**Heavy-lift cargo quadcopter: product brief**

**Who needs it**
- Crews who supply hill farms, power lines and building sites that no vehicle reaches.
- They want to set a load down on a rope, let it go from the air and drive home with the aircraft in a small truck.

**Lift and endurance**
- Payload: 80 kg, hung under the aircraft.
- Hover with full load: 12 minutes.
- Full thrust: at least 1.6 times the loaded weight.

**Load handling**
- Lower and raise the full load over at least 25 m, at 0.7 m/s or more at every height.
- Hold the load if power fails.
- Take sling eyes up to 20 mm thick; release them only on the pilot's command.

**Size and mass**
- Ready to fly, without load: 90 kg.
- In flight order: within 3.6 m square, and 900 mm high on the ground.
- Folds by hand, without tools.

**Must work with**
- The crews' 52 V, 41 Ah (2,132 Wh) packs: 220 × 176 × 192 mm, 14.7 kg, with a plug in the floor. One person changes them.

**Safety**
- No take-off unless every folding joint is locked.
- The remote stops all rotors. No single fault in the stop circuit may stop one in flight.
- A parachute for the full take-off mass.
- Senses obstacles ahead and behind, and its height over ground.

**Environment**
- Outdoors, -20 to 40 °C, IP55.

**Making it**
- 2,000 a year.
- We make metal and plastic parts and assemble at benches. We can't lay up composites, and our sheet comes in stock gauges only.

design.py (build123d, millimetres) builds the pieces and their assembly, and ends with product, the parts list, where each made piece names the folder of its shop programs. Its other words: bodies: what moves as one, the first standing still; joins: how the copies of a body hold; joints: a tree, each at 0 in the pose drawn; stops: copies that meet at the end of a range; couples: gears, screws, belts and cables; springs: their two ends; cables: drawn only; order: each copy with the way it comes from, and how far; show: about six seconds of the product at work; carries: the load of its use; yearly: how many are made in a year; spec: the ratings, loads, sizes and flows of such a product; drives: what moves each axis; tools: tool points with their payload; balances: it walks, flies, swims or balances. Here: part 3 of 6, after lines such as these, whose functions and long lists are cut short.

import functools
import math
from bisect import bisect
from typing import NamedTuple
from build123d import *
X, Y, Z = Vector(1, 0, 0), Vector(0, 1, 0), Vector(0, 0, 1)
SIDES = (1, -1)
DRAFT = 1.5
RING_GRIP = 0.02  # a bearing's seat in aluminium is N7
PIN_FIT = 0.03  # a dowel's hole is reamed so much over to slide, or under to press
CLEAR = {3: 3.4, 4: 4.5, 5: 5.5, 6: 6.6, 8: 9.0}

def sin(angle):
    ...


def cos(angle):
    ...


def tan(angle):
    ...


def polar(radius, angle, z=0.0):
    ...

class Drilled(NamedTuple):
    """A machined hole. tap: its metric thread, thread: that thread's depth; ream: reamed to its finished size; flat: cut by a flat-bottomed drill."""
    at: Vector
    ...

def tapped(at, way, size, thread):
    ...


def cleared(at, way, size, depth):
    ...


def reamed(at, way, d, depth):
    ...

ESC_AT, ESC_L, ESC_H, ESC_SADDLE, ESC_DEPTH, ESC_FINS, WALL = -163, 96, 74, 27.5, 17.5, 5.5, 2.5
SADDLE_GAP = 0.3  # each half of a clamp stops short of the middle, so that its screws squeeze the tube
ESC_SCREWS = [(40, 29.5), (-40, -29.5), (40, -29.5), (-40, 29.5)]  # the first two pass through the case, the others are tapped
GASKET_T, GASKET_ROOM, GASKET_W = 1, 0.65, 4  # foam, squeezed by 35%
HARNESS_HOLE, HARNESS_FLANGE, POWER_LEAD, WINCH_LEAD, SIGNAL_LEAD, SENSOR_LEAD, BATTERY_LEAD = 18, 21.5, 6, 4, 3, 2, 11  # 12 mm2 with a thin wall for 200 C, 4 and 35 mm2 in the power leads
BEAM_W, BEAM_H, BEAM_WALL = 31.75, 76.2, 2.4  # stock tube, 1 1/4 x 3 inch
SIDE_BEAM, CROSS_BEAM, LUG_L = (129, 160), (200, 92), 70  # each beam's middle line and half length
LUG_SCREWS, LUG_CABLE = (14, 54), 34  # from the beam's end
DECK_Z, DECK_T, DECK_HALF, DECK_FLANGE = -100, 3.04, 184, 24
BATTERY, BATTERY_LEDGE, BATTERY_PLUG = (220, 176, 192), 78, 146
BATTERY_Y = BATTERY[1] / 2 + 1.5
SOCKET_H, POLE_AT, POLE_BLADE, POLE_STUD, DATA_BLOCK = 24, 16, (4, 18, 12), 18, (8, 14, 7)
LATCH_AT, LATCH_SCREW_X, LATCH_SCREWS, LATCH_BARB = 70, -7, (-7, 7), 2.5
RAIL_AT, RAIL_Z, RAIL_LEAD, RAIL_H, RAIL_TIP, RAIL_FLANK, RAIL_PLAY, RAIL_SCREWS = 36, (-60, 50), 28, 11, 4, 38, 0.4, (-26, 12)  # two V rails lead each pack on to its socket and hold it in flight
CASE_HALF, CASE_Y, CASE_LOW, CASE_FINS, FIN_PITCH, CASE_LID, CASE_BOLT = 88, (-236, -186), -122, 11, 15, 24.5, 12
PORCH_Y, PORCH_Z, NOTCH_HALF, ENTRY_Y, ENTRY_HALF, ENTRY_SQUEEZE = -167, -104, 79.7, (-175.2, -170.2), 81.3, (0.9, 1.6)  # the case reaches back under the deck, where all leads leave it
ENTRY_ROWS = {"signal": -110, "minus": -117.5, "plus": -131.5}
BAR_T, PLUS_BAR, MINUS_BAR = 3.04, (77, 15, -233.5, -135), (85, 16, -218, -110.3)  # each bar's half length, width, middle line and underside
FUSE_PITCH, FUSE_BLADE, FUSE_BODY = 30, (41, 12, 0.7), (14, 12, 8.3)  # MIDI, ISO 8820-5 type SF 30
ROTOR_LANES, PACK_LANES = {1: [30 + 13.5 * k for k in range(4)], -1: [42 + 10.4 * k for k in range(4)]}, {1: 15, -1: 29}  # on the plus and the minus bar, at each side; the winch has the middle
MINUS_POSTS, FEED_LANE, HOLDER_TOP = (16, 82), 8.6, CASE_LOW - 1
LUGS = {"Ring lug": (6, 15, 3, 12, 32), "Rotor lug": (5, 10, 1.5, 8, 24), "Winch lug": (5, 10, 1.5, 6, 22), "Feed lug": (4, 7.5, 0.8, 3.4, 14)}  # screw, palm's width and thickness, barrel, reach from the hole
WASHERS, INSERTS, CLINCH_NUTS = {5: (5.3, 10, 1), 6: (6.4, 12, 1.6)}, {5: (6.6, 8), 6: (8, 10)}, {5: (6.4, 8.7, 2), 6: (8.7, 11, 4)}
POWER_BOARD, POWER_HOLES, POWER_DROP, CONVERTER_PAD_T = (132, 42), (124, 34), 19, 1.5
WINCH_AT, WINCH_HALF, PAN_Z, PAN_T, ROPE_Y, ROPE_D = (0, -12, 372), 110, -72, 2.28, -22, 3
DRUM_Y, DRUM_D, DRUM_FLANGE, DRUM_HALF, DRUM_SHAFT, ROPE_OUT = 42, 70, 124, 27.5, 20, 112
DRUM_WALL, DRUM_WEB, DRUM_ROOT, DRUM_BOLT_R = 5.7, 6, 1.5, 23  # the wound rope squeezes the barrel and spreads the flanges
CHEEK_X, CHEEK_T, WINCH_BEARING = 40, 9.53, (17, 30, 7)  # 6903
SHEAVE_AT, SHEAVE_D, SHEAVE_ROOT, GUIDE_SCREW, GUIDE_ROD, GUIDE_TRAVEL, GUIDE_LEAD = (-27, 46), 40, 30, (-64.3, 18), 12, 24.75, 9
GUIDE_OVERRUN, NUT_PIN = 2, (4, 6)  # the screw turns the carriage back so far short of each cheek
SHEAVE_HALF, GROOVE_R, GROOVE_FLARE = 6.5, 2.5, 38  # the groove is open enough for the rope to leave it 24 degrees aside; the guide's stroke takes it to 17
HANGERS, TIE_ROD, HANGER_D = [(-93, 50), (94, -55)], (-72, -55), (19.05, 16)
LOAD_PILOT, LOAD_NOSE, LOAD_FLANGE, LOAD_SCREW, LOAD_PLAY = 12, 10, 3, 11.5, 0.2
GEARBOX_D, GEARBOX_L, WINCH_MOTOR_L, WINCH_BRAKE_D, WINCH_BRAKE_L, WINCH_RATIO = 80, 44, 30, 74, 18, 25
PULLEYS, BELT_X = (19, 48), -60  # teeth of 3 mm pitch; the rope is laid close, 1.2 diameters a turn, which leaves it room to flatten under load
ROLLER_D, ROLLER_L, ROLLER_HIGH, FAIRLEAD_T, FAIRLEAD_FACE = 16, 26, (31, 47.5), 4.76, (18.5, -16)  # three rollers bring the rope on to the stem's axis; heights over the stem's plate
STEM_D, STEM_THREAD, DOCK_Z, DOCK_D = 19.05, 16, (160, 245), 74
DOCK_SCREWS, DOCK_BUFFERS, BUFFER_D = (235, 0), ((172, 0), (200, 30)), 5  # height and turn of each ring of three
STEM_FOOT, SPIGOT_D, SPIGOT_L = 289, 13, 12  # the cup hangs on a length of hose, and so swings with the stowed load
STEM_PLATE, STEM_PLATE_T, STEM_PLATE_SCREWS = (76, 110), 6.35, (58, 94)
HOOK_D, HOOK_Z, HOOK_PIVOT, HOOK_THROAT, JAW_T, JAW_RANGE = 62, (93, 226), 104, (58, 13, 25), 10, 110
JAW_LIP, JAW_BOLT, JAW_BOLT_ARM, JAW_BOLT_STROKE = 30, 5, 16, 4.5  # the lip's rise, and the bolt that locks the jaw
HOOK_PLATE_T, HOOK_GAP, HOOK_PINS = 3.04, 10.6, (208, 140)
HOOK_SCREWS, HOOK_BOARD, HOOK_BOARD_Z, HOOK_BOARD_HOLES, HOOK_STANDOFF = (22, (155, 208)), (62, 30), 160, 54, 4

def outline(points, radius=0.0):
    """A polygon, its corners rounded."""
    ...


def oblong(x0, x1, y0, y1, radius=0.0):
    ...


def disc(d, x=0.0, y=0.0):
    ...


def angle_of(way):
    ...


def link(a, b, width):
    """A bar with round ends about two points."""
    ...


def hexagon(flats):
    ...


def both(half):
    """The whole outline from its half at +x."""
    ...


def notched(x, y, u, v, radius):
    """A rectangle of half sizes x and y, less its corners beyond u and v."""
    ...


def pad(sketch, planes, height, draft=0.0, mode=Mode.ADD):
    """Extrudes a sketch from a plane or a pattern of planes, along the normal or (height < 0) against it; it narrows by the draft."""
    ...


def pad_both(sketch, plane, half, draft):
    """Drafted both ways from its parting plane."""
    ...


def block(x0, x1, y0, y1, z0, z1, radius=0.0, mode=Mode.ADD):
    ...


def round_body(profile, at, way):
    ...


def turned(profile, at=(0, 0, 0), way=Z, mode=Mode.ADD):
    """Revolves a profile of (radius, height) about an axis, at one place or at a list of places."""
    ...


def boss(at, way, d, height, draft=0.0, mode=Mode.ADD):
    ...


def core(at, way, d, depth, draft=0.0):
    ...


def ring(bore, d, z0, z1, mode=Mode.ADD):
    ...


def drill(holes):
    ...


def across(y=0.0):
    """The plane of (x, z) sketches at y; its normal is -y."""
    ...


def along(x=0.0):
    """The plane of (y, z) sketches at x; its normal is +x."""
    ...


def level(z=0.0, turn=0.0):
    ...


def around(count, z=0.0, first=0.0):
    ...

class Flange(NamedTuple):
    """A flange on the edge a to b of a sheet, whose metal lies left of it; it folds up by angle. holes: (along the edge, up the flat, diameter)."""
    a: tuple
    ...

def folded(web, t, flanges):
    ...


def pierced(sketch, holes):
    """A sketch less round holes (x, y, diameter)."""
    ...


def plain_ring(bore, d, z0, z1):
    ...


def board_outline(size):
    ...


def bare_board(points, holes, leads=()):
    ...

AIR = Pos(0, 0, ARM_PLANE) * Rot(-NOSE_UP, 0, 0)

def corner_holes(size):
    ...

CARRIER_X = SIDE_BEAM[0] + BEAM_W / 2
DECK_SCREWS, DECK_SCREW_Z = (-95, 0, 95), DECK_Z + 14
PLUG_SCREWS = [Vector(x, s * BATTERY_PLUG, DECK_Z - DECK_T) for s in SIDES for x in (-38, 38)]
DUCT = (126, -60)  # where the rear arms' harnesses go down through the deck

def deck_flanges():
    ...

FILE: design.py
def deck_web():
    x, y = CARRIER_X - 2 * DECK_T, DECK_HALF - 2 * DECK_T
    half = [(100, -y), (100, 8 - y), (112, 8 - y), (x - 8, -128), (x - 8, -120), (x, -120)]
    web = pierced(outline(both(half + [(u, -v) for u, v in reversed(half)])), [(p.X, p.Y, CLEAR[5]) for p in PLUG_SCREWS])
    return web - [oblong(-28, 28, s * BATTERY_PLUG - 9, s * BATTERY_PLUG + 9, 4) for s in SIDES] - [oblong(s * 58 - 34, s * 58 + 34, v - 42, v + 42, 12) for s in SIDES for v in (-58, 58)] - [
        oblong(s * DUCT[0] - 9, s * DUCT[0] + 9, DUCT[1] - 30, DUCT[1] + 30, 8) for s in SIDES]


def make_deck():
    return folded(deck_web(), DECK_T, deck_flanges())


def rail_section(grow, sunk=0.0):
    """The V of a battery rail, in (y, z); z is the height over the beam's face."""
    top, half = RAIL_H + grow - sunk, RAIL_TIP + grow * tan(45 - RAIL_FLANK / 2)
    return outline(both([(half + (top + 1) * tan(RAIL_FLANK), -1), (half, top)]))


def make_battery_rail():
    """A hollow V that sinks to a point at its upper end, where it finds the pack's groove. It lies along x."""
    (low, high), screws = RAIL_Z, [X * x for x in RAIL_SCREWS]

    def body(wall):
        stations = ((low, 0), (high - RAIL_LEAD, 0), (high, RAIL_H - 2))
        solid = Solid.make_loft([(along(x).location * rail_section(-wall, sunk)).wire() for x, sunk in stations], ruled=True)
        ends = Solid.extrude_taper(oblong(low + wall, high - 3 * wall, -20, 20).face(), Z * (RAIL_H + 1), 2)
        return solid.intersect(ends).solid()
    with BuildPart() as rail:
        add(body(0))
        add(body(WALL).cut(*(round_body([(0, 0), (6.2, 0), (6.5, RAIL_H), (0, RAIL_H)], p, Z) for p in screws)), mode=Mode.SUBTRACT)
        turned([(0, 0), (2.3, 0), (2.4, WALL), (4.2, WALL), (4.4, RAIL_H), (0, RAIL_H)], screws, mode=Mode.SUBTRACT)
    return rail.part


def pole_blades(y, play, mode):
    """The pack's two blades, and between them its block of signal contacts, which meet last."""
    for x, (thick, wide, high) in ((POLE_AT, POLE_BLADE), (-POLE_AT, POLE_BLADE), (0, DATA_BLOCK)):
        block(x - thick / 2, x + thick / 2, y - wide / 2 - play, y + wide / 2 + play, SOCKET_H - high - play, SOCKET_H + 1, mode=mode)


def make_battery():
    """Smart pack: its plug is in the floor, a groove in each side takes a rail, and a latch takes the ledge above it.
    Its handle runs from side to side, so that both hands lift while their thumbs hold the latches back."""
    (x, y, z), ledge = BATTERY, BATTERY_LEDGE - DECK_Z
    with BuildPart() as pack:
        pad(outline(both([(x / 2 - 16, -y / 2), (x / 2, 16 - y / 2), (x / 2, y / 2 - 16), (x / 2 - 16, y / 2)]), 4), level(), ledge)
        pad(oblong(8 - x / 2, x / 2 - 8, 4 - y / 2, y / 2 - 4, 20), level(ledge), z - ledge, 20)
        for s in SIDES:
            block(18 - x / 2, x / 2 - 18, s * 26 - 16, s * 26 + 16, z - 26, z, 8, Mode.SUBTRACT)
            groove = Plane((s * (SIDE_BEAM[0] - BEAM_W / 2), RAIL_AT - BATTERY_Y, 0), x_dir=Y * s, z_dir=Z)
            pad(rail_section(RAIL_PLAY), groove, z, mode=Mode.SUBTRACT)
            pad(rail_section(RAIL_PLAY + 4), groove, 11, 20, Mode.SUBTRACT)
        block(26 - x / 2, x / 2 - 26, -12, 12, z - 26, z - 10, mode=Mode.SUBTRACT)
        block(-46.8, 46.8, BATTERY_PLUG - BATTERY_Y - 14.8, BATTERY_PLUG - BATTERY_Y + 14.8, 0, SOCKET_H + 0.5, 4, Mode.SUBTRACT)
        pole_blades(BATTERY_PLUG - BATTERY_Y, 0, Mode.ADD)
    return pack.part


def make_battery_socket():
    """Its contacts lie deep in narrow slots, out of a finger's reach; the middle block carries the pack's CAN, its seat loop and its auxiliary supply."""
    with BuildPart() as socket:
        block(-46, 46, -14, 14, 0, SOCKET_H, 4)
        chamfer(socket.edges().group_by(Axis.Z)[-1], 2)
        pole_blades(0, 0.8, Mode.SUBTRACT)
        boss([(s * POLE_AT, 0, 0) for s in SIDES], -Z, 14, POLE_STUD)
        boss((0, 0, 0), -Z, 8, 5)
        core([(s * 38, 0, 0) for s in SIDES], Z, 5, 12)
    return socket.part


LATCH_FOOT, LATCH_W = 4.5, 28
LATCH_HOLES = [cleared((LATCH_SCREW_X, u, LATCH_FOOT), -Z, 4, LATCH_FOOT + 1) for u in LATCH_SCREWS]


def make_battery_latch(blank=False):
    """A springy tongue on the side beam, with a barb for the pack's ledge."""
    face, ledge = BATTERY[0] / 2 - SIDE_BEAM[0], BATTERY_LEDGE - BEAM_H / 2 + 0.8
    with BuildPart() as latch:
        pad_both(outline([(face + 3, 0), (14, 0), (14, LATCH_FOOT), (face + 5, LATCH_FOOT), (face + 3, LATCH_FOOT + 3), (face + 2.6, ledge + 3), (face + 5, ledge + 9), (face + 2.6, ledge + 10), (face - LATCH_BARB, ledge + 1), (face - LATCH_BARB, ledge),
                          (face, ledge), (face, 3)]), across(), LATCH_W / 2, 0.5)
        if not blank:
            drill(LATCH_HOLES)
    return latch.part


CASE_MID, CASE_TOP = sum(CASE_Y) / 2, -BEAM_H / 2
CASE_BOLTS = [Vector(s * CASE_BOLT, -CROSS_BEAM[0], CASE_TOP) for s in SIDES]
CASE_CORNERS = [Vector(s * (CASE_HALF + 3.5), y, CASE_LOW) for s in SIDES for y in (CASE_Y[0] - 3, PORCH_Y - 6.5)]
HOLDER_SCREWS = [Vector(sx * (CASE_HALF - 4.5), CASE_MID + sy * 19.5, CASE_LOW) for sx in SIDES for sy in SIDES]
POWER_POSTS = [Vector(x, CASE_MID + y, CASE_TOP - POWER_DROP) for x, y in corner_holes(POWER_HOLES)]
CASE_HOLES = [*(tapped(p, -Z, 6, 11) for p in CASE_BOLTS), *(tapped(p, Z, 4, 9) for p in CASE_CORNERS + HOLDER_SCREWS), *(tapped(p, Z, 3, 8) for p in POWER_POSTS)]
CONVERTER_SEATS = [Vector(s * 30, CASE_MID - 3, CASE_TOP - POWER_DROP) for s in SIDES]  # two posts take the converters' heat
CASE_ROOM = (CASE_HALF - 1, CASE_Y[1] - CASE_MID - 2, CASE_HALF - 8.5, 15.5)
CASE_OUTLETS, CASE_OUTLET_D, TRUNK_LEAD = [Vector(s * 72, CASE_Y[0] + 11, CASE_TOP) for s in SIDES], 10, 4
PORCH_CEILING, LID_FLOOR, LID_COLLAR, LID_RIM = PORCH_Z - WALL, CASE_LOW - CASE_LID + WALL, 7.4, CASE_LOW - 0.73
LID_SUMP, SUMP_D, SUMP_L = Vector(86, -190, CASE_LOW - CASE_LID), 16, 28


def lid_plan(grow):
    return oblong(-CASE_HALF - 10 - grow, CASE_HALF + 10 + grow, CASE_Y[0] - 9.5 - grow, PORCH_Y + grow, 6.5 + grow)


def entry_groove():
    return oblong(-ENTRY_HALF, ENTRY_HALF, ENTRY_Y[0] - 0.2, ENTRY_Y[1] + 0.2)


def entry_notch(z):
    """From the case's rim up or down to z."""
    return outline(both([(NOTCH_HALF, CASE_LOW), (NOTCH_HALF - 1.3, z)]))


def make_distribution_case(blank=False):
    """A finned box under the front beam, open below; its flange roofs the lid and presses the gasket. A low porch at its back ends in a groove for the leads' seal."""
    (front, back), high, wall = CASE_Y, CASE_TOP - CASE_LOW, 3
    with BuildPart() as case:
        pad(oblong(-CASE_HALF - 2, CASE_HALF + 2, front - 1, back + 1, 10), level(CASE_LOW), high, 1)
        pad(oblong(-NOTCH_HALF - 5, NOTCH_HALF + 5, back - 8, PORCH_Y, 3), level(CASE_LOW), PORCH_Z - CASE_LOW, 1)
        pad(oblong(-2.6, 2.6, front - 8, front + 2), [Plane((FIN_PITCH * (k - (CASE_FINS - 1) / 2), 0, CASE_LOW)) for k in range(CASE_FINS)], high - 6, 1)
        pad(lid_plan(1), level(CASE_LOW), wall, 1)
        boss(CASE_CORNERS, Z, 9.5, 15, 2)
        loft([Plane((0, CASE_MID, CASE_LOW + z)).location * notched(*(half - z * tan(1) for half in CASE_ROOM), 3).face() for z in (0, high - wall)], ruled=True, mode=Mode.SUBTRACT)
        for room in (oblong(-NOTCH_HALF, NOTCH_HALF, back - 12, ENTRY_Y[0] - 2, 2), entry_groove()):
            pad(room, level(CASE_LOW), PORCH_CEILING - CASE_LOW, 0.6, Mode.SUBTRACT)
        pad(entry_notch(PORCH_CEILING - 1), across(PORCH_Y + 3), 16, mode=Mode.SUBTRACT)
        boss([p - Z for p in CASE_BOLTS], -Z, 13, 15, 2)
        core(CASE_BOLTS, -Z, 4.8, 13, 2)
        for p in POWER_POSTS:
            out = math.copysign(1, p.Y - CASE_MID)
            pad(oblong(p.X - 4, p.X + 4, *sorted((p.Y - out * 4, p.Y + out * 7.2)), 1.5), level(CASE_TOP - 1), 1 - POWER_DROP, 2)
        boss([p + Z * (POWER_DROP - 1) for p in CONVERTER_SEATS], -Z, 15.2, POWER_DROP - 1 - CONVERTER_PAD_T, 2)
        core(CASE_OUTLETS, -Z, CASE_OUTLET_D, wall, 3)
        if not blank:
            drill(CASE_HOLES)
    return case.part


# each lead's place in the seal: x, row, diameter; the rear pack is turned round, so its plus pole lies at the left
ENTRIES = {**{("arm", sx, sy, pole, s): (sx * ROTOR_LANES[pole][1 - sy + (s > 0)], "plus" if pole > 0 else "minus", POWER_LEAD) for sx in SIDES for sy in SIDES for pole in SIDES for s in SIDES},
           **{("arm CAN", sx, sy, s): (sx * (66.5 - 5.5 * sy + 2.75 * s), "signal", SIGNAL_LEAD) for sx in SIDES for sy in SIDES for s in SIDES},
           **{(pack, pole): (s * pole * PACK_LANES[pole], "plus" if pole > 0 else "minus", BATTERY_LEAD) for pack, s in (("front pack", 1), ("rear pack", -1)) for pole in SIDES},
           **{("winch", pole): (0, "plus" if pole > 0 else "minus", WINCH_LEAD) for pole in SIDES},
           **{(name, s): (s * x, "signal", SENSOR_LEAD) for name, x in (("dock", 19.5), ("rear pin", 38.5), ("front pin", 43)) for s in SIDES},
           **{name: (x, "signal", SIGNAL_LEAD) for name, x in (("brake", 48), ("radars", 53), ("cutter", 14), ("winch CAN", -48), ("parachute", -53))},
           **{name: (x, "signal", TRUNK_LEAD) for name, x in (("front pack", 7), ("rear pack", -7))}}
ENTRY_T, ENTRY_EDGES = ENTRY_Y[1] - ENTRY_Y[0], [PORCH_CEILING + ENTRY_SQUEEZE[0], *ENTRY_ROWS.values(), LID_FLOOR - ENTRY_SQUEEZE[1]]
ENTRY_STRIPS = ("Entry seal top", "Entry seal upper", "Entry seal lower", "Entry seal bottom")


def entry_strip(k):
    return pierced(oblong(-ENTRY_HALF, ENTRY_HALF, ENTRY_EDGES[k + 1], ENTRY_EDGES[k]), [(x, ENTRY_ROWS[row], d) for x, row, d in ENTRIES.values()])


def make_entry_seal(k):
    """The seal is split along each row of leads, so that these are laid in with their lugs and plugs on. The lid squeezes the four strips until they fill their groove."""
    with BuildPart() as seal:
        pad(entry_strip(k), level(), ENTRY_T)
    return seal.part


def lid_gasket_sketch():
    """Round each screw, and up to the ends of the leads' seal."""
    band = lid_plan(0) - lid_plan(-GASKET_W) + [disc(12.6, p.X, p.Y) for p in CASE_CORNERS] + oblong(-ENTRY_HALF - 3, ENTRY_HALF + 3, ENTRY_Y[0], PORCH_Y - 1)
    return pierced(band - oblong(-ENTRY_HALF, ENTRY_HALF, ENTRY_Y[0] - 1, PORCH_Y + 1), [(p.X, p.Y, LID_COLLAR + 0.4) for p in CASE_CORNERS])


def make_lid_gasket():
    with BuildPart() as gasket:
        pad(lid_gasket_sketch(), level(), GASKET_T)
    return gasket.part


def make_distribution_lid():
    """With it off, every fuse and terminal screw is reached from below. Four collars set the gasket's squeeze, and a sump and a hole at its low edge drain it."""
    rim, floor = LID_RIM, CASE_LOW - CASE_LID  # deep enough for the fuses
    with BuildPart() as lid:
        pad(lid_plan(0), level(rim), floor - rim, DRAFT)
        pad(lid_plan(-WALL), level(rim), LID_FLOOR - rim, DRAFT, Mode.SUBTRACT)
        pad(oblong(-ENTRY_HALF - 2.4, ENTRY_HALF + 2.4, ENTRY_Y[0] - 2.4, PORCH_Y - 1), level(LID_FLOOR), rim - LID_FLOOR, 0.6)
        pad(entry_groove(), level(rim), LID_FLOOR - rim, 0.5, Mode.SUBTRACT)
        pad(entry_notch(LID_FLOOR + 3), across(PORCH_Y + 3), 16, mode=Mode.SUBTRACT)
        pad(oblong(-0.9, 0.9, CASE_Y[0] - 7, PORCH_Y - 3), [Plane((FIN_PITCH * k, 0, floor)) for k in range(-5, 6)], -2, 3)
        boss([Vector(p.X, p.Y, rim) for p in CASE_CORNERS], -Z, 11.6, rim - floor - 1, -0.6)
        boss(CASE_CORNERS, -Z, LID_COLLAR, 1, -1)
        turned([(0, 0), (2.5, 0), (2.6, WALL), (4, WALL), (4.3, CASE_LID), (0, CASE_LID)], CASE_CORNERS, -Z, Mode.SUBTRACT)
        boss(LID_SUMP, -Z, SUMP_D, SUMP_L, 2)
        core(LID_SUMP + Z * WALL, -Z, SUMP_D - 2 * WALL, SUMP_L, 2)
        core([(-76, ENTRY_Y[0] - 5, LID_FLOOR), LID_SUMP + Z * (WALL - SUMP_L)], -Z, 2.2, WALL, 1)
    return lid.part


def terminals(pole):
    """x and lug of each terminal of the plus (1) or the minus bar."""
    return [(0, "Winch lug"), *((s * PACK_LANES[pole], "Ring lug") for s in SIDES), *((s * x, "Rotor lug") for s in SIDES for x in ROTOR_LANES[pole])]


def lug_place(x, lug, pole):
    """The middle of a lug's hole, on its flat side. The packs' plus lugs lie under their bar, the other plus lugs on the far blades of the fuses, and the minus lugs under theirs."""
    if pole < 0:
        return Vector(x, *MINUS_BAR[2:])
    return Vector(x, *PLUS_BAR[2:]) + (Z * -LUGS[lug][2] if lug == "Ring lug" else Y * FUSE_PITCH)


INSERT_L, INSERT_FLANGE = 5.5, 1
# the face of each insert, and its thread
INSERT_SEATS = [*((Vector(x, *PLUS_BAR[2:]) + Z * BAR_T, LUGS[lug][0]) for x, lug in terminals(1)), *((lug_place(x, lug, 1) + Z * LUGS[lug][2], 5) for x, lug in terminals(1) if lug != "Ring lug")]
MINUS_SCREWS = [Vector(s * x, *MINUS_BAR[2:]) for s in SIDES for x in MINUS_POSTS]

def make_fuse_holder():
    """A plate between the two bars. Below it, a boss with an insert takes each terminal screw and ribs part the lanes; above it, four posts carry the minus bar, whose screws are reached through three slots."""
    (half, wide, front, _), under, y = PLUS_BAR, HOLDER_TOP - WALL, MINUS_BAR[2]
    lanes = sorted(x for x, _ in terminals(1))
    with BuildPart() as holder:
        pad(oblong(-CASE_HALF - 0.5, CASE_HALF + 0.5, CASE_Y[0], ENTRY_Y[0] - 6, 5) + oblong(-half, half, front - wide / 2, front, 3), level(HOLDER_TOP), -WALL, 1)
        boss(HOLDER_SCREWS, -Z, 8, CASE_LOW - HOLDER_TOP, -1)
        core(HOLDER_SCREWS, -Z, 4.6, CASE_LOW - under, -1)
        for at, size in INSERT_SEATS:
            boss(at + Z * INSERT_FLANGE, Z, INSERTS[size][0] + 4.4, under - at.Z - INSERT_FLANGE, -1)
            core(at + Z * INSERT_FLANGE, Z, INSERTS[size][0] - 0.05, INSERT_L + 1)
        pad(oblong(-0.75, 0.75, front + FUSE_PITCH + 7.5, ENTRY_Y[0] - 7), [Plane(((a + b) / 2, 0, under)) for a, b in zip(lanes, lanes[1:])], -7, 1)
        for x0, x1 in ((-6, 6), *(sorted((s * (PACK_LANES[-1] - 7), s * (ROTOR_LANES[-1][-1] + 5.2))) for s in SIDES)):
            pad(oblong(x0, x1, y - 6.5, y + 6.5, 3), level(HOLDER_TOP), -WALL, 1, Mode.SUBTRACT)
        boss(MINUS_SCREWS, -Z, 6, MINUS_BAR[3] - HOLDER_TOP, -1)
        core(MINUS_SCREWS, -Z, 2.5, 11, 0.55)
    return holder.part


def bar_sketch(bar, holes):
    half, wide, *_ = bar
    return pierced(oblong(-half, half, -wide / 2, wide / 2, 3), [(x, 0, d) for x, d in holes])


def bus_bar_sketch():
    return bar_sketch(PLUS_BAR, [(x, CLEAR[LUGS[lug][0]]) for x, lug in terminals(1)])


def return_bar_sketch():
    return bar_sketch(MINUS_BAR, [*((x, CLINCH_NUTS[LUGS[lug][0]][0]) for x, lug in terminals(-1)), *((p.X, CLEAR[3]) for p in MINUS_SCREWS)])


RETURN_BAR_HOLES = [tapped((s * FEED_LANE, 0, BAR_T), -Z, 4, BAR_T + 2) for s in SIDES]


def make_bus_bar():
    return folded(bus_bar_sketch(), BAR_T, [])


def make_return_bar():
    with BuildPart() as bar:
        pad(return_bar_sketch(), level(), BAR_T)
        drill(RETURN_BAR_HOLES)
    return bar.part


def make_fuse():
    """Along y from its first hole; its blades lie under z = 0."""
    (length, wide, t), (body, across_body, high), middle = FUSE_BLADE, FUSE_BODY, FUSE_PITCH / 2
    with BuildPart() as fuse:
        block(-wide / 2, wide / 2, middle - length / 2, middle + length / 2, -t, 0, 2)
        block(-across_body / 2, across_body / 2, middle - body / 2, middle + body / 2, -(high + t) / 2, (high - t) / 2, 1)
        core([(0, 0, 0), (0, FUSE_PITCH, 0)], -Z, 5.3, t)
    return fuse.part


def make_lug(size, wide, t, barrel, reach):
    """Tubular crimp lug along y; its barrel is flush with the palm's flat side, at z = 0."""
    neck, start = wide / 2 + 1, wide / 2 + 1 + barrel / 2
    with BuildPart() as lug:
        pad(disc(wide) + oblong(-wide / 2, wide / 2, 0, neck), level(), t)
        pad(outline([(neck, 0), (start + 1, 0), (start + 1, 0.7 * barrel), (neck, t)]), along(-0.4 * barrel), 0.8 * barrel)
        boss((0, start, barrel / 2 + 0.02), Y, barrel, reach - start)
        core((0, reach, barrel / 2), -Y, 0.7 * barrel, reach - start - 2)
        core((0, 0, 0), Z, size + 0.4, t)
    return lug.part


def make_insert(size):
    """Its flange stands proud of the boss, so that no plastic is in the terminal's clamp."""
    d, flange = INSERTS[size]
    with BuildPart() as insert:
        turned([(size / 2, 0), (flange / 2, 0), (flange / 2, INSERT_FLANGE), (d / 2, INSERT_FLANGE), (d / 2, INSERT_FLANGE + INSERT_L), (size / 2, INSERT_FLANGE + INSERT_L)])
    return insert.part


def make_clinch_nut(size):
    shank, d, high = CLINCH_NUTS[size]
    with BuildPart() as nut:
        turned([(size / 2, -0.9), (shank / 2, -0.9), (shank / 2, 0), (d / 2, 0), (d / 2, high), (size / 2, high)])
    return nut.part


def make_converter_pad():
    with BuildPart() as part:
        boss((0, 0, 0), Z, 14, CONVERTER_PAD_T)
    return part.part


def make_power_board():
    return bare_board(board_outline(POWER_BOARD), corner_holes(POWER_HOLES))


# ---------------------------------------------------------------- winch
WINCH = Pos(*WINCH_AT)
CARRIER_T = DECK_T
CARRIER_EDGE, CARRIER_LIP, COVER_SCREWS = WINCH_HALF - 2 * CARRIER_T, (-42, 42), (-34, 34)
PAN_SCREWS, PAN_SCREW_Z = (-70, 0, 55), PAN_Z + 12
WINCH_ESC = (-14, -8)  # where the winch's controller sits on the left side
WINCH_DRIVER = WINCH * Plane((-CARRIER_X - SADDLE_GAP, *WINCH_ESC), x_dir=Y, z_dir=X).location
CARRIER_FLANGE = 20


def in_winch(y, z):
    """A point of the airframe's side view, in the winch's axes."""
    p = (WINCH.inverse() * AIR * Pos(0, y, z)).position
    return p.Y, p.Z


SIDE_SCREWS = [s * (SIDE_BEAM[1] - at) for s in SIDES for at in LUG_SCREWS]


def carrier_web(s):
    """A carrier side seen from inside, its flanges toward the viewer; s = 1 is the right one."""
    low, high = CARRIER_LIP
    out, relief = WINCH_HALF - 2, CARRIER_EDGE - CARRIER_T
    edge = [(out, PAN_Z), (out, low - 4), (relief, low - 4), (relief, low), (CARRIER_EDGE, low), (CARRIER_EDGE, high), (relief, high), (relief, high + 4), (out, high + 4), (out, high + 16)]
    top = [in_winch(y, z) for y, z in ((124, -100), (124, -70), (158, -20), (158, 14), (-158, 14), (-158, -20), (-124, -70), (-124, -100))]
    web = outline([(-s * y, z) for y, z in edge + top + [(-y, z) for y, z in reversed(edge)]])
    holes = [*((*in_winch(y, 0), CLEAR[6]) for y in SIDE_SCREWS), *((*in_winch(y, DECK_SCREW_Z), CLEAR[5]) for y in DECK_SCREWS), *((y, PAN_SCREW_Z, CLEAR[4]) for y in PAN_SCREWS)]
    holes += [*((y, z, LOAD_PILOT + 0.1) for y, z in HANGERS), *((y, z + k * LOAD_SCREW, 3.3) for y, z in HANGERS for k in SIDES)]
    if s < 0:
        holes += [(WINCH_ESC[0] + u, WINCH_ESC[1] + v, CLEAR[4]) for u, v in ESC_SCREWS[2:]]
    web = pierced(web, [(-s * y, z, d) for y, z, d in holes])
    windows = [outline([(-s * y, z) for y, z in (in_winch(k * u, v) for u, v in ((8, -66), (100, -66), (84, 2), (8, 2)))], 8) for k in SIDES]
    return web - windows - [oblong(-s * y - 5, -s * y + 5, -36, 36, 4.5) for y in ((68,) if s < 0 else range(-64, 70, 22))]


def carrier_flanges():
    low, high = CARRIER_LIP
    return [Flange((CARRIER_EDGE, low), (CARRIER_EDGE, high), CARRIER_FLANGE, [(z - low, 12, 3.3) for z in COVER_SCREWS]), Flange((-CARRIER_EDGE, high), (-CARRIER_EDGE, low), CARRIER_FLANGE, [(high - z, 12, 3.3) for z in COVER_SCREWS])]


def make_right_carrier():
    return folded(carrier_web(1), CARRIER_T, carrier_flanges())


def make_left_carrier():
    return folded(carrier_web(-1), CARRIER_T, carrier_flanges())


DOCK_LEADS, DOCK_LEAD_HOLE = [(-70, ROPE_Y), (74, ROPE_Y)], 8


def pan_flanges():
    x, up = CARRIER_X - 2 * PAN_T, PAN_SCREW_Z - PAN_Z - PAN_T
    return [Flange((x, -82), (x, 72), 17, [(82 + y, up, 3.3) for y in PAN_SCREWS]), Flange((-x, 72), (-x, -82), 17, [(72 - y, up, 3.3) for y in PAN_SCREWS]),
            Flange((-118, 2 * PAN_T - WINCH_HALF), (118, 2 * PAN_T - WINCH_HALF), 14), Flange((118, WINCH_HALF - 2 * PAN_T), (-118, WINCH_HALF - 2 * PAN_T), 14)]


def pan_web():
    x, y = CARRIER_X - 2 * PAN_T, WINCH_HALF - 2 * PAN_T
    half = [(118, -y), (118, 6 - y), (x - 6, 6 - y), (x - 6, -82), (x, -82), (x, 72), (x - 6, 72), (x - 6, y - 6), (118, y - 6), (118, y)]
    web = pierced(outline(both(half)), [(0, ROPE_Y, STEM_THREAD + 0.3), *((u, v, DOCK_LEAD_HOLE) for u, v in DOCK_LEADS), *((u, ROPE_Y + v, CLEAR[5]) for u, v in corner_holes(STEM_PLATE_SCREWS))])
    return web - [oblong(u - 4, u + 4, 20, 80, 3.5) for u in (-110, -90, -70, 70, 90, 110)]


def make_pan():
    return folded(pan_web(), PAN_T, pan_flanges())


FAIRLEAD_SCREWS = [(-11, -34), (11, -34), (33, -1), (33, -18)]
STEM_PLATE_HOLES = [tapped((x, y, STEM_PLATE_T), -Z, 5, STEM_PLATE_T + 2) for x, y in corner_holes(STEM_PLATE_SCREWS) + FAIRLEAD_SCREWS]


def stem_plate_sketch():
    x, y = STEM_PLATE[0] / 2, STEM_PLATE[1] / 2
    return pierced(oblong(-x, x, -y, y, 6), [(0, 0, STEM_THREAD + 0.3)])


def make_stem_plate():
    """Spreads the moment that a swinging load puts on the dock's stem over the pan."""
    with BuildPart() as plate:
        pad(stem_plate_sketch(), level(), STEM_PLATE_T)
        drill(STEM_PLATE_HOLES)
    return plate.part


ROLLER_AT = (ROLLER_D + ROPE_D) / 2
# where each roller's stud bears on the bracket, and the way it points: two rollers take the guide's stroke, the third the sheave's offset
ROLLERS = [*((Vector(s * (ROLLER_AT + 0.1), FAIRLEAD_FACE[1], ROLLER_HIGH[0]), Y) for s in SIDES), (Vector(FAIRLEAD_FACE[0], -ROLLER_AT, ROLLER_HIGH[1]), -X)]
FAIRLEAD_HOLES = [[cleared((x, y, 0), Z, 5, FAIRLEAD_T + 1) for x, y in screws] for screws in (FAIRLEAD_SCREWS[:2], FAIRLEAD_SCREWS[2:])]


def fairlead_angles():
    """Foot and flange of the bracket for the two lower rollers, and of the post for the upper one. The feet are drilled after bending."""
    bend, (low, high), half, (front, back) = 2 * FAIRLEAD_T, ROLLER_HIGH, 17.5, (-24, 5)
    x, y = FAIRLEAD_FACE[0] + bend, FAIRLEAD_FACE[1] - bend
    return [(oblong(-half, half, -41, y), [Flange((half, y), (-half, y), low + 8 - bend, [(half - p.X, low - bend, 6.1) for p, _ in ROLLERS[:2]])]),
            (oblong(x, STEM_PLATE[0] / 2, front, back), [Flange((x, back), (x, front), high + 8 - bend, [(back + ROLLER_AT, high - bend, 6.1)])])]


def make_fairlead_angle(k):
    foot, flanges = fairlead_angles()[k]
    bent = folded(foot, FAIRLEAD_T, flanges)
    with BuildPart() as angle:
        add(bent)
        drill(FAIRLEAD_HOLES[k])
    return angle.part


def make_roller_stud():
    with BuildPart() as stud:
        turned([(0, -13), (3, -13), (3, 0), (6, 0), (6, 0.5), (4, 0.5), (4, ROLLER_L - 2), (5.5, ROLLER_L - 2), (5.5, ROLLER_L), (0, ROLLER_L)])
        pad(hexagon(4), level(ROLLER_L), -4, mode=Mode.SUBTRACT)
    return stud.part


def make_fairlead_roller():
    r = ROLLER_D / 2
    with BuildPart() as roller:
        turned([(4.03, 0.55), (r - 0.5, 0.55), (r, 1.05), (r, ROLLER_L - 0.5), (r - 0.5, ROLLER_L), (5.7, ROLLER_L), (5.7, ROLLER_L - 2.05), (4.03, ROLLER_L - 2.05)])
    return roller.part


WINCH_COVER_SCREWS = [(s * (CARRIER_X - CARRIER_T - 12), z) for s in SIDES for z in COVER_SCREWS]


def make_winch_cover():
    """A shallow panel, front and back: a bulge over the drum, and hollow ribs at each side."""
    x, low, high, t = CARRIER_X + CARRIER_T, PAN_Z - PAN_T, 48, WALL
    with BuildPart() as cover:
        block(-x, x, low, high, 0, t, 5)
        for grow, mode in ((0, Mode.ADD), (t, Mode.SUBTRACT)):
            pad(oblong(grow - 80, 80 - grow, grow - 42, 38 - grow, 14 - grow), level(t - grow), 9, 30, mode)
            for s in SIDES:
                pad(oblong(grow - 6, 6 - grow, low + 22 + grow, high - 4 - grow, 4.5 - grow), [Plane((s * u, 0, t - grow)) for u in (94, 112)], 4, 12, mode)
            pad(oblong(grow + 6 - x, x - 6 - grow, low + 2 + grow, low + 17 - grow, 5 - grow), level(t - grow), 5, 12, mode)
        core([(u, v, t) for u, v in WINCH_COVER_SCREWS], -Z, 4.7, t, 1)
    return cover.part


GEARBOX_SCREWS = [(DRUM_Y + 33 * cos(a), 33 * sin(a)) for a in (45, 135, 225, 315)]
CHEEK_POINTS = [(-106, 44), (-102, 63), (-16, 60), (60, 44), (84, 16), (107, -50), (102, -68), (-80, -67), (-88, -40)]
CHEEK_WINDOWS = {1: ([(-58, -44), (-2, -54), (-2, -20), (-44, -2), (-74, -10)], [(-42, 16), (-2, -4), (6, 44), (-12, 32)]), -1: ([(-58, -46), (6, -54), (6, -21), (-68, -22)],)}  # the left cheek is the back of the belt's guard
BEARING_LIP, GUIDE_BUSH = 26, 12
GUARD_SCREWS, GUARD_H, GUARD_WALL = [(69, 0), (-84, -17)], 22, 2


def cheek_blank(s):
    """Seen from the drum; s = 1 is the right cheek."""
    plate = outline([(-s * y, z) for y, z in CHEEK_POINTS], 9)
    windows = [outline([(-s * y, z) for y, z in points], 7) for points in CHEEK_WINDOWS[s]]
    return pierced(plate - windows, [(-s * DRUM_Y, 0, BEARING_LIP - 2)])


def cheek_holes(s):
    holes = [*(reamed((-s * y, z, CHEEK_T), -Z, HANGER_D[1], CHEEK_T + 2) for y, z in HANGERS), reamed((-s * GUIDE_SCREW[0], GUIDE_SCREW[1], CHEEK_T), -Z, GUIDE_BUSH, CHEEK_T + 2),
             *(cleared((-s * y, z, CHEEK_T), -Z, 6, CHEEK_T + 1) for y, z in (SHEAVE_AT, TIE_ROD))]
    return holes + [tapped((-s * y, z, CHEEK_T), -Z, 5 if s > 0 else 4, CHEEK_T + 2) for y, z in (GEARBOX_SCREWS if s > 0 else GUARD_SCREWS)]


def winch_cheek(s):
    seat, floor = (WINCH_BEARING[1] - RING_GRIP) / 2, CHEEK_T - WINCH_BEARING[2]
    with BuildPart() as cheek:
        pad(cheek_blank(s), level(), CHEEK_T)
        turned([(0, 0), (BEARING_LIP / 2, 0), (BEARING_LIP / 2, floor), (seat, floor), (seat, CHEEK_T), (0, CHEEK_T)], (-s * DRUM_Y, 0, 0), mode=Mode.SUBTRACT)
        drill(cheek_holes(s))
    return cheek.part


def make_right_cheek():
    return winch_cheek(1)


def make_left_cheek():
    return winch_cheek(-1)


HANGER_END, HANGER_BORE = CARRIER_X - LOAD_PLAY, (LOAD_NOSE + 0.1, 15)


def make_hanger_rod():
    """Its shoulders space the cheeks; each end rests on a load pin's nose and stands clear of the carrier, so that the whole load goes through the pins."""
    mid, seat, free, (bore, depth) = HANGER_D[0] / 2, HANGER_D[1] / 2 + 0.015, HANGER_D[1] / 2 - 0.15, HANGER_BORE
    half = [(mid, CHEEK_X), (seat, CHEEK_X), (seat, CHEEK_X + CHEEK_T), (free, CHEEK_X + CHEEK_T + 1), (free, HANGER_END - 0.5), (free - 0.5, HANGER_END), (0, HANGER_END)]
    with BuildPart() as rod:
        turned([(r, -z) for r, z in reversed(half)] + half)
        for s in SIDES:
            turned([(0, 0), (bore / 2, 0), (bore / 2, depth), (0, depth + bore / 2 * tan(20))], Z * s * HANGER_END, -Z * s, Mode.SUBTRACT)
    return rod.part


def make_load_pin():
    """Shear pin on a flange: a pilot for the carrier, a gauged waist, and a plain nose for the rod."""
    pilot, nose = LOAD_PILOT / 2, LOAD_NOSE / 2
    with BuildPart() as pin:
        turned([(0, -16), (nose - 0.8, -16), (nose, -15), (nose, -8), (nose - 1, -7), (nose - 1, -CARRIER_T), (pilot, -CARRIER_T), (pilot, 0), (7, 0), (7, 10), (0, 10)])
        pad(link(Y * LOAD_SCREW, Y * -LOAD_SCREW, 9) + disc(17), level(), LOAD_FLANGE)
        core([Y * s * LOAD_SCREW for s in SIDES], Z, CLEAR[4], LOAD_FLANGE)
    return pin.part


def make_guide_rod():
    r = GUIDE_ROD / 2 - 0.02
    with BuildPart() as rod:
        turned([(0, -CHEEK_X), (r - 0.4, -CHEEK_X), (r, 0.4 - CHEEK_X), (r, CHEEK_X - 0.4), (r - 0.4, CHEEK_X), (0, CHEEK_X)])
        drill([tapped(Z * s * CHEEK_X, -Z * s, 6, 13) for s in SIDES])
    return rod.part


DRUM_KEY, GEAR_KEY, KEY_GRIP = (6, 56), (5, 25), 0.02  # the shaft's keyways are P9
SHAFT_ENDS, GEAR_SEAT, PULLEY_SEAT = (-68, CHEEK_X + 38), 16, 10
BEARING_END = CHEEK_X + WINCH_BEARING[2]
DRUM_SHAFT_HALF = [(DRUM_SHAFT / 2 - 0.015, CHEEK_X), (WINCH_BEARING[0] / 2 + 0.006, CHEEK_X), (WINCH_BEARING[0] / 2 + 0.006, BEARING_END)]  # m5
KEYWAYS = [(0, *DRUM_KEY, DRUM_SHAFT / 2 - 3.5, 0), *((CHEEK_X + 23, *GEAR_KEY, GEAR_SEAT / 2 - 3, turn) for turn in (0, 180))]  # middle, width, length, floor, turn
PULLEY_FLAT, PULLEY_FLAT_L = PULLEY_SEAT / 2 - 0.8, 17.5


def make_drum_shaft():
    """Along x: a flat for the pulley, a key for the drum and two for the gearbox."""
    left, right = SHAFT_ENDS
    with BuildPart() as shaft:
        turned([(0, left), (PULLEY_SEAT / 2 - 0.01, left), (PULLEY_SEAT / 2 - 0.01, -BEARING_END), *((r, -z) for r, z in reversed(DRUM_SHAFT_HALF)), *DRUM_SHAFT_HALF, (GEAR_SEAT / 2 - 0.01, BEARING_END),
                (GEAR_SEAT / 2 - 0.01, right - 0.6), (GEAR_SEAT / 2 - 0.6, right), (0, right)], way=X)
        for x, width, length, floor, turn in KEYWAYS:
            with BuildSketch(Plane(Rot(turn, 0, 0) * Pos(x, 0, floor))):
                SlotOverall(length, width - KEY_GRIP)
            extrude(amount=5, mode=Mode.SUBTRACT)
        block(left, left + PULLEY_FLAT_L, -6, 6, PULLEY_FLAT, 6, mode=Mode.SUBTRACT)
    return shaft.part


def make_key(width, length):
    """DIN 6885 A"""
    with BuildPart() as key:
        with BuildSketch():
            SlotOverall(length, width)
        extrude(amount=width)
    return key.part


DRUM_KEYWAY = DRUM_SHAFT / 2 + 2.8
DRUM_BOLTS = [polar(DRUM_BOLT_R, 30 + 60 * k) for k in range(6)]
ROPE_ANCHOR = [Drilled(Vector(0, DRUM_D / 2 + 0.5, DRUM_HALF - 5), -Y, ROPE_D + 1, DRUM_WALL + 2)]  # the rope's end is knotted behind it, and three turns stay on the drum


def make_drum_half(blank=False):
    """Half the barrel with its flange, a hub, and ribs behind both; two of them are bolted web to web."""
    r, rim, hub, web = DRUM_D / 2, DRUM_FLANGE / 2, DRUM_SHAFT / 2, DRUM_WEB
    with BuildPart() as half:
        turned([(hub - 0.9, 0), (r - 0.3, 0), (r + 0.3, DRUM_HALF), (rim, DRUM_HALF + 0.5), (rim - 0.2, DRUM_HALF + 3.5), (r, DRUM_HALF + 6), (r - DRUM_WALL + 0.8, DRUM_HALF + 6), (r - DRUM_WALL, web), (hub + 6.5, web),
                (hub + 5.6, CHEEK_X - 2.1), (hub - 0.3, CHEEK_X - 2.1)])
        fillet(half.edges().filter_by_position(Axis.Z, DRUM_HALF - 0.1, DRUM_HALF + 0.1), DRUM_ROOT)
        pad(oblong(hub + 4, r - 2, -2, 2), around(6, web, 0), DRUM_HALF - web + 3, 1.2)
        pad(oblong(r - 3, rim - 3, -1.6, 1.6), around(12, DRUM_HALF + 3.5, 15), 4, 5)
        core([p + Z * web for p in DRUM_BOLTS], -Z, 5.9, web, 2)
        if not blank:
            core((0, 0, 0), Z, DRUM_SHAFT, CHEEK_X)
            block(0, DRUM_KEYWAY, -DRUM_KEY[0] / 2, DRUM_KEY[0] / 2, 0, CHEEK_X, mode=Mode.SUBTRACT)
            drill(ROPE_ANCHOR)
    return half.part


def make_drum_spacer():
    return plain_ring(DRUM_SHAFT + 0.1, 22, 0, 2)


def make_rope_coil():
    """31 m of 3 mm rope: the guide lays eight layers of nearly 14 turns, side by side. The rope fills two thirds of its room and ends two diameters under the flange's rim."""
    r, count = ROPE_OUT / 2, int(2 * DRUM_HALF / ROPE_D)
    crest = [(r - 0.9 * (k % 2 == 0), DRUM_HALF * (k / count - 1)) for k in range(2 * count + 1)]
    root = [(DRUM_D / 2 + 0.3 + DRUM_ROOT, DRUM_HALF), (DRUM_D / 2 + 0.3, DRUM_HALF - DRUM_ROOT)]
    with BuildPart() as coil:
        turned([*root, (DRUM_D / 2 - 0.3, 0), *((x, -z) for x, z in reversed(root)), *crest])
    return coil.part


CHEEK_OUT = CHEEK_X + CHEEK_T
MOTOR_AT = CHEEK_OUT + GEARBOX_L
BRAKE_AT = MOTOR_AT + WINCH_MOTOR_L


def make_gearbox_housing():
    r = GEARBOX_D / 2
    with BuildPart() as housing:
        turned([(12.9, CHEEK_OUT - 2), (12.9, CHEEK_OUT), (r, CHEEK_OUT), (r, MOTOR_AT), (7, MOTOR_AT), (7, MOTOR_AT - 4), (24, MOTOR_AT - 4), (24, CHEEK_OUT + 6), (11.5, CHEEK_OUT + 6), (11.5, CHEEK_OUT - 2)])
        turned([(0, 0), (4.6, 0), (4.6, 8), (CLEAR[5] / 2, 8), (CLEAR[5] / 2, GEARBOX_L), (0, GEARBOX_L)], [(y - DRUM_Y, z, MOTOR_AT) for y, z in GEARBOX_SCREWS], -Z, Mode.SUBTRACT)
        core([polar(33, 90 * k, MOTOR_AT) for k in range(4)], -Z, 5, 12)
    return housing.part


def make_gearbox_output():
    with BuildPart() as output:
        turned([(GEAR_SEAT / 2, CHEEK_OUT + 0.5), (11.45, CHEEK_OUT + 0.5), (11.45, CHEEK_OUT + 6.05), (23.9, CHEEK_OUT + 6.05), (23.9, MOTOR_AT - 14), (0, MOTOR_AT - 14), (0, SHAFT_ENDS[1] + 0.5), (GEAR_SEAT / 2, SHAFT_ENDS[1] + 0.5)])
        block(-GEAR_KEY[0] / 2, GEAR_KEY[0] / 2, -GEAR_SEAT / 2 - 2.3, GEAR_SEAT / 2 + 2.3, CHEEK_OUT, SHAFT_ENDS[1] - 1, mode=Mode.SUBTRACT)
    return output.part


def make_gearbox_input():
    with BuildPart() as sun:
        turned([(0, MOTOR_AT - 13.9), (12, MOTOR_AT - 13.9), (12, MOTOR_AT - 4.05), (6.95, MOTOR_AT - 4.05), (6.95, MOTOR_AT), (4, MOTOR_AT), (4, MOTOR_AT - 11), (0, MOTOR_AT - 11)])
    return sun.part


def make_winch_stator():
    """Motor frame with its winding, and the encoder and brake on its back."""
    end = BRAKE_AT + WINCH_BRAKE_L
    with BuildPart() as frame:
        turned([(4.05, MOTOR_AT), (GEARBOX_D / 2 + 6, MOTOR_AT), (GEARBOX_D / 2 + 6, BRAKE_AT), (WINCH_BRAKE_D / 2, BRAKE_AT), (WINCH_BRAKE_D / 2, end), (0, end), (0, end - 2), (24, end - 2), (24, BRAKE_AT + 8), (4.05, BRAKE_AT + 8), (4.05, BRAKE_AT - 3), (29, BRAKE_AT - 3),
                (29, MOTOR_AT + 3), (4.05, MOTOR_AT + 3)])
        turned([(0, MOTOR_AT), (CLEAR[5] / 2, MOTOR_AT), (CLEAR[5] / 2, BRAKE_AT), (5, BRAKE_AT), (5, end), (0, end)], [polar(33, 90 * k) for k in range(4)], mode=Mode.SUBTRACT)
    return frame.part


def make_winch_rotor():
    with BuildPart() as rotor:
        turned([(0, MOTOR_AT - 10), (4, MOTOR_AT - 10), (4, MOTOR_AT + 3.05), (28.5, MOTOR_AT + 3.05), (28.5, BRAKE_AT - 3.05), (4, BRAKE_AT - 3.05), (4, BRAKE_AT + 8.3), (23, BRAKE_AT + 8.3), (23, BRAKE_AT + 13), (0, BRAKE_AT + 13)])
    return rotor.part


GUIDE_END = GUIDE_TRAVEL + GUIDE_OVERRUN
CARRIAGE_HALF = CHEEK_X - GUIDE_END
SHEAVE_BEARING, SHEAVE_GRIP, NUT_D = (17, 26, 5), 0.01, 18  # 6803; its thin ring takes a lighter seat


CARRIAGE_NUT, ROPE_KEEPER = Vector(GUIDE_SCREW) - Vector(SHEAVE_AT), polar(SHEAVE_D / 2 + 3.6, 140)
CARRIAGE_ARM, CARRIAGE_BUSH, NUT_L, SHEAVE_SEAT = 6.5, (14, 25), 20, SHEAVE_BEARING[0] + SHEAVE_GRIP
CARRIAGE_HOLES = [reamed(CARRIAGE_NUT + Z * (CARRIAGE_HALF - NUT_L), Z, NUT_D, NUT_L + 2), reamed(Z * -CARRIAGE_HALF, Z, CARRIAGE_BUSH[0], 2 * CARRIAGE_HALF + 2)]

NUT_PIN_HOLES = [reamed(CARRIAGE_NUT - Y * (NUT_D / 2 + 3.6), Y, NUT_PIN[0], 8)]


def make_guide_carriage(blank=False):
    """Slides on the guide rod; it carries the sheave's two bearings on one sleeve and the reversing nut in the other, and a post keeps slack rope in the sheave. Its axis is z."""
    nut, h, shoulder = CARRIAGE_NUT, CARRIAGE_HALF, SHEAVE_BEARING[2]
    with BuildPart() as carriage:
        aside = nut.normalized().cross(Z) * 5  # the arm keeps clear of the rope
        pad(link(aside, nut + aside, NUT_D + 8), level(h), -CARRIAGE_ARM, 1)
        pad(link(Vector(), ROPE_KEEPER, 9), level(h), -4, 1)
        boss(ROPE_KEEPER + Z * h, -Z, 5.8, h + SHEAVE_HALF, 1)
        turned([(0, h), (9.9, h), (9.7, shoulder), (9.2, shoulder), (8.85, -h), (0, -h)])
        boss(nut + Z * h, -Z, NUT_D + 6.8, NUT_L, 1)
        core(Z * h, -Z, CARRIAGE_BUSH[0] - 0.6, 2 * h, 0.6)
        core(nut + Z * h, -Z, NUT_D - 0.6, NUT_L, 1)
        if not blank:
            ring(SHEAVE_SEAT, 19.6, -h, shoulder, Mode.SUBTRACT)
            drill(CARRIAGE_HOLES + NUT_PIN_HOLES)
    return carriage.part


def make_carriage_bush():
    d, length = CARRIAGE_BUSH
    return plain_ring(GUIDE_ROD + 0.02, d + 0.03, -length / 2, length / 2)


def make_sheave_ring():
    """Push-on retaining ring, dished so that it bears on the bearing's inner ring only; its teeth bite into the carriage's sleeve."""
    with BuildPart() as part:
        turned([(8.47, -2.7), (8.47, -2.3), (9.2, 0), (9.8, 0), (12, -0.7), (12, -1.1), (9.5, -0.4)])
    return part.part


GROOVE_CENTRE = SHEAVE_ROOT / 2 + GROOVE_R


def groove_half(radius):
    """Half the groove's width at a radius."""
    return GROOVE_R / cos(GROOVE_FLARE) + (radius - GROOVE_CENTRE) * tan(GROOVE_FLARE)


def make_sheave():
    """A round-bottomed, flared groove; its two bearings are pressed in on retaining compound."""
    r, bore, half, lip, tangent = SHEAVE_D / 2, (SHEAVE_BEARING[1] - SHEAVE_GRIP) / 2, SHEAVE_HALF, SHEAVE_BEARING[2], GROOVE_CENTRE - GROOVE_R * sin(GROOVE_FLARE)
    with BuildPart() as sheave:
        turned([(bore, -half), (r, -half), (r, half), (bore - 1, half), (bore - 1, lip), (bore, lip)])
        with BuildSketch(Plane.XZ):
            with BuildLine():
                Polyline((tangent, -groove_half(tangent)), (r, -groove_half(r)), (r, groove_half(r)), (tangent, groove_half(tangent)))
                ThreePointArc((tangent, groove_half(tangent)), (SHEAVE_ROOT / 2, 0), (tangent, -groove_half(tangent)))
            make_face()
        revolve(axis=Axis.Z, mode=Mode.SUBTRACT)
    return sheave.part


def make_reversing_screw():
    with BuildPart() as screw:
        turned([(0, SHAFT_ENDS[0]), (PULLEY_SEAT / 2 - 0.02, SHAFT_ENDS[0]), (PULLEY_SEAT / 2 - 0.02, 1.1 - CHEEK_X), (6.5, 1.1 - CHEEK_X), (6.5, CHEEK_X - 1.1), (PULLEY_SEAT / 2 - 0.02, CHEEK_X - 1.1), (PULLEY_SEAT / 2 - 0.02, CHEEK_OUT), (0, CHEEK_OUT)], way=X)
        block(SHAFT_ENDS[0], SHAFT_ENDS[0] + PULLEY_FLAT_L, -6, 6, PULLEY_FLAT, 6, mode=Mode.SUBTRACT)
    return screw.part

def make_reversing_nut():
    """Pressed into the carriage; a pin holds it against the rope's side pull."""
    with BuildPart() as nut:
        ring(13.1, NUT_D + 0.05, -6, CARRIAGE_HALF - 2)
        core(Y * -NUT_D, Y, NUT_PIN[0], NUT_D)
    return nut.part


def make_guide_bush():
    with BuildPart() as bush:
        turned([(PULLEY_SEAT / 2 + 0.01, -9), (GUIDE_BUSH / 2, -9), (GUIDE_BUSH / 2, 0), (8.5, 0), (8.5, 1), (PULLEY_SEAT / 2 + 0.01, 1)])
    return bush.part


def pulley_r(teeth):
    return teeth * 3 / math.pi / 2 - 0.38


PULLEY_HUB = (BELT_X + 3.5, -CHEEK_OUT - 0.5, 9)  # from, to, radius


def make_pulley(teeth):
    r, (start, end, hub) = pulley_r(teeth), PULLEY_HUB
    with BuildPart() as pulley:
        turned([(PULLEY_SEAT / 2, SHAFT_ENDS[0]), (r + 2, SHAFT_ENDS[0]), (r + 2, SHAFT_ENDS[0] + 1), (r, SHAFT_ENDS[0] + 1), (r, start - 1), (r + 2, start - 1), (r + 2, start), (hub, start), (hub, end), (PULLEY_SEAT / 2, end)], way=X)
        core(((start + end) / 2, 0, hub), -Z, 4, hub - 2)
    return pulley.part


def belt_plan(grow):
    """Round both pulleys, in the winch's (y, z)."""
    (a, ra), (b, rb) = (Vector(DRUM_Y, 0), pulley_r(PULLEYS[0]) + grow), (Vector(GUIDE_SCREW), pulley_r(PULLEYS[1]) + grow)
    run, turn = angle_of(a - b), math.degrees(math.acos((rb - ra) / (a - b).length))
    return disc(2 * ra, a.X, a.Y) + disc(2 * rb, b.X, b.Y) + outline([a + polar(ra, run + turn), b + polar(rb, run + turn), b + polar(rb, run - turn), a + polar(ra, run - turn)])


def make_belt():
    """3M, 9 wide"""
    with BuildPart() as belt:
        pad(belt_plan(1.4) - belt_plan(0), along(SHAFT_ENDS[0] + 1.25), 9)
    return belt.part


def make_belt_guard():
    """A cup over belt and pulleys, with two ears; it stands on the left cheek along -z."""
    with BuildPart() as guard:
        pad(belt_plan(3.7 + GUARD_WALL), level(), -GUARD_H, 1)
        for ear, pulley in zip(GUARD_SCREWS, (Vector(DRUM_Y, 0), Vector(GUIDE_SCREW))):
            pad(link(pulley, Vector(ear), 11), level(), -WALL, 1)
        pad(belt_plan(3.7), level(), GUARD_WALL - GUARD_H, 1, Mode.SUBTRACT)
        core([(y, z, -WALL) for y, z in GUARD_SCREWS], Z, 4.9, WALL, 1)
    return guard.part


# ---------------------------------------------------------------- dock and hook, plumb under the rope's exit
PLUMB = Pos(0, WINCH_AT[1] + ROPE_Y, 0)
PAN_UNDER = WINCH_AT[2] + PAN_Z - PAN_T
STEM_NUT = PAN_UNDER + PAN_T + STEM_PLATE_T
STEM_ENDS, STEM_BORE = (STEM_FOOT - SPIGOT_L, STEM_NUT + 18), 7
TRUMPETS = ((10, 37), (14, 35))  # radius and sweep of the lower and the upper mouth


def trumpet(s):
    """The upper (s = 1) or lower mouth's arc, as (radius, height): at the end face, halfway, and in the bore."""
    radius, sweep = TRUMPETS[s > 0]
    return [(STEM_BORE / 2 + radius * (1 - cos(a)), STEM_ENDS[s > 0] - s * radius * (sin(sweep) - sin(a))) for a in (sweep, sweep / 2, 0)]


def make_dock_stem():
    """The rope hangs free in it: a polished trumpet in each end, M16 x 1.5 above and a spigot for the hose below; its nut is set with thread lock."""
    r, thread, spigot, (low, high) = STEM_D / 2, STEM_THREAD / 2, SPIGOT_D / 2, STEM_ENDS
    with BuildPart() as stem:
        with BuildSketch(Plane.XZ):
            with BuildLine():
                Polyline(trumpet(-1)[0], (spigot - 0.4, low), (spigot, low + 1), (spigot, STEM_FOOT), (r, STEM_FOOT), (r, PAN_UNDER), (thread - 1.2, PAN_UNDER), (thread - 1.2, PAN_UNDER + 3.15),
                         (thread, PAN_UNDER + 3.15), (thread, high - 1), (thread - 1, high), trumpet(1)[0])
                Line(trumpet(1)[2], trumpet(-1)[2])
                for s in SIDES:
                    ThreePointArc(*trumpet(s))
            make_face()
        revolve(axis=Axis.Z)
    return stem.part


def make_dock_hose():
    """Stretched over both spigots, and bonded; drawn as fitted."""
    return plain_ring(SPIGOT_D + 0.04, STEM_D, DOCK_Z[1], STEM_FOOT)


def make_rope_cutter():
    """Hot-wire cartridge round the rope; it screws on the stem, against its nut."""
    with BuildPart() as cutter:
        turned([(STEM_THREAD / 2, 0), (14, 0), (14, 14), (STEM_THREAD / 2 + 1.5, 14), (STEM_THREAD / 2, 11)])
    return cutter.part


DOCK_INLETS = [polar(26, 90 + s * 90, DOCK_Z[1]) for s in SIDES]
DOCK_OUTSIDE = [(DOCK_D / 2 + 0.4, DOCK_Z[0]), (DOCK_D / 2, DOCK_Z[0] + 24), (DOCK_D / 2 - 0.6, DOCK_Z[0] + 25), (DOCK_D / 2 - 1.6, DOCK_Z[1] - 2)]
DOCK_INSIDE = [(DOCK_D / 2 - 2.5, DOCK_Z[0]), (DOCK_D / 2 - 4.2, DOCK_Z[1] - 3)]


def dock_ring(wall, z, turn):
    """Three points on the cup's wall, each with its way outward."""
    (r0, z0), (r1, z1) = next((a, b) for a, b in zip(wall, wall[1:]) if b[1] > z)
    return [(polar(r0 + (r1 - r0) * (z - z0) / (z1 - z0), turn + 120 * k, z), polar(1, turn + 120 * k)) for k in range(3)]


DOCK_HOLES = [Drilled(p + out * 0.1, -out, d, 4) for d, row in ((3.2, DOCK_SCREWS), *((BUFFER_D, row) for row in DOCK_BUFFERS)) for p, out in dock_ring(DOCK_OUTSIDE, *row)]


def make_dock_cup(blank=False):
    """The hook stows in it, between six buffers and against the charging coil."""
    r, spigot, high = DOCK_D / 2, SPIGOT_D / 2, DOCK_Z[1]
    with BuildPart() as cup:
        turned([*DOCK_OUTSIDE, (r - 3.6, high), (spigot, high), (spigot - 0.11, high + SPIGOT_L), (4.4, high + SPIGOT_L), (4.6, high - 3), *DOCK_INSIDE[::-1]])
        core(DOCK_INLETS, -Z, 6, 3, 1)
        if not blank:
            drill(DOCK_HOLES)
    return cup.part


def make_dock_buffer():
    """Its stem is pressed into the cup's wall from inside."""
    with BuildPart() as buffer:
        turned([(0, -2.2), (2, -2), (3.5, -1), (3.5, -0.2), (BUFFER_D / 2 + 0.04, -0.2), (BUFFER_D / 2 + 0.04, 2), (0, 2)])
    return buffer.part


def make_dock_coil():
    """Charging coil with the upper limit switch, whose plunger the stowed hook has pushed in."""
    (r, top), low = DOCK_INSIDE[1], DOCK_SCREWS[0] - 4
    with BuildPart() as coil:
        turned([(16.5, HOOK_Z[1] - 0.48), (22.5, HOOK_Z[1] - 0.65), (22.5, low), (r, low), (r - 0.1, top), (16.5, top)])
        for p, out in dock_ring(DOCK_OUTSIDE, *DOCK_SCREWS):
            core(p, -out, 2.4, 14)
    return coil.part


HOOK_PLATE_X = HOOK_GAP / 2 + HOOK_PLATE_T
HOOK_MOTOR_SCREWS = [(s * 9, HOOK_PIVOT + 20) for s in SIDES]
HOOK_PLATE_POINTS = [(-14, HOOK_PINS[0] + 11), (14, HOOK_PINS[0] + 11), (14, 88), (-4, 84), (-12.5, 72), (-12.5, 48), (-23, 48), (-23, 84), (-14, 92)]
JAW_BOLT_Z = HOOK_PIVOT + JAW_BOLT_ARM
HOOK_PLATE_HOLES = [*(reamed((0, z, HOOK_PLATE_T), -Z, 8 - PIN_FIT, HOOK_PLATE_T + 2) for z in HOOK_PINS), reamed((0, HOOK_PIVOT, HOOK_PLATE_T), -Z, 10, HOOK_PLATE_T + 2), *(tapped((y, z, HOOK_PLATE_T), -Z, 3, 4.5) for y, z in HOOK_MOTOR_SCREWS),
                    reamed((0, JAW_BOLT_Z, HOOK_PLATE_T), -Z, JAW_BOLT + PIN_FIT, HOOK_PLATE_T + 2), *(tapped((0, HOOK_BOARD_Z + s * HOOK_BOARD_HOLES / 2, HOOK_PLATE_T), -Z, 3, 4.5) for s in SIDES)]


def hook_plate_sketch():
    return outline(HOOK_PLATE_POINTS, 3)


def make_hook_plate():
    """Carries the rope pin and the jaw; its toe closes the hook's mouth."""
    with BuildPart() as plate:
        pad(hook_plate_sketch(), level(), HOOK_PLATE_T)
        drill(HOOK_PLATE_HOLES)
    return plate.part


JAW_HOLES = [reamed((0, HOOK_PIVOT, JAW_T / 2), -Z, 10, JAW_T + 2), Drilled(Vector(0, JAW_BOLT_Z, JAW_T / 2), -Z, JAW_BOLT + 0.4, JAW_T + 2)]
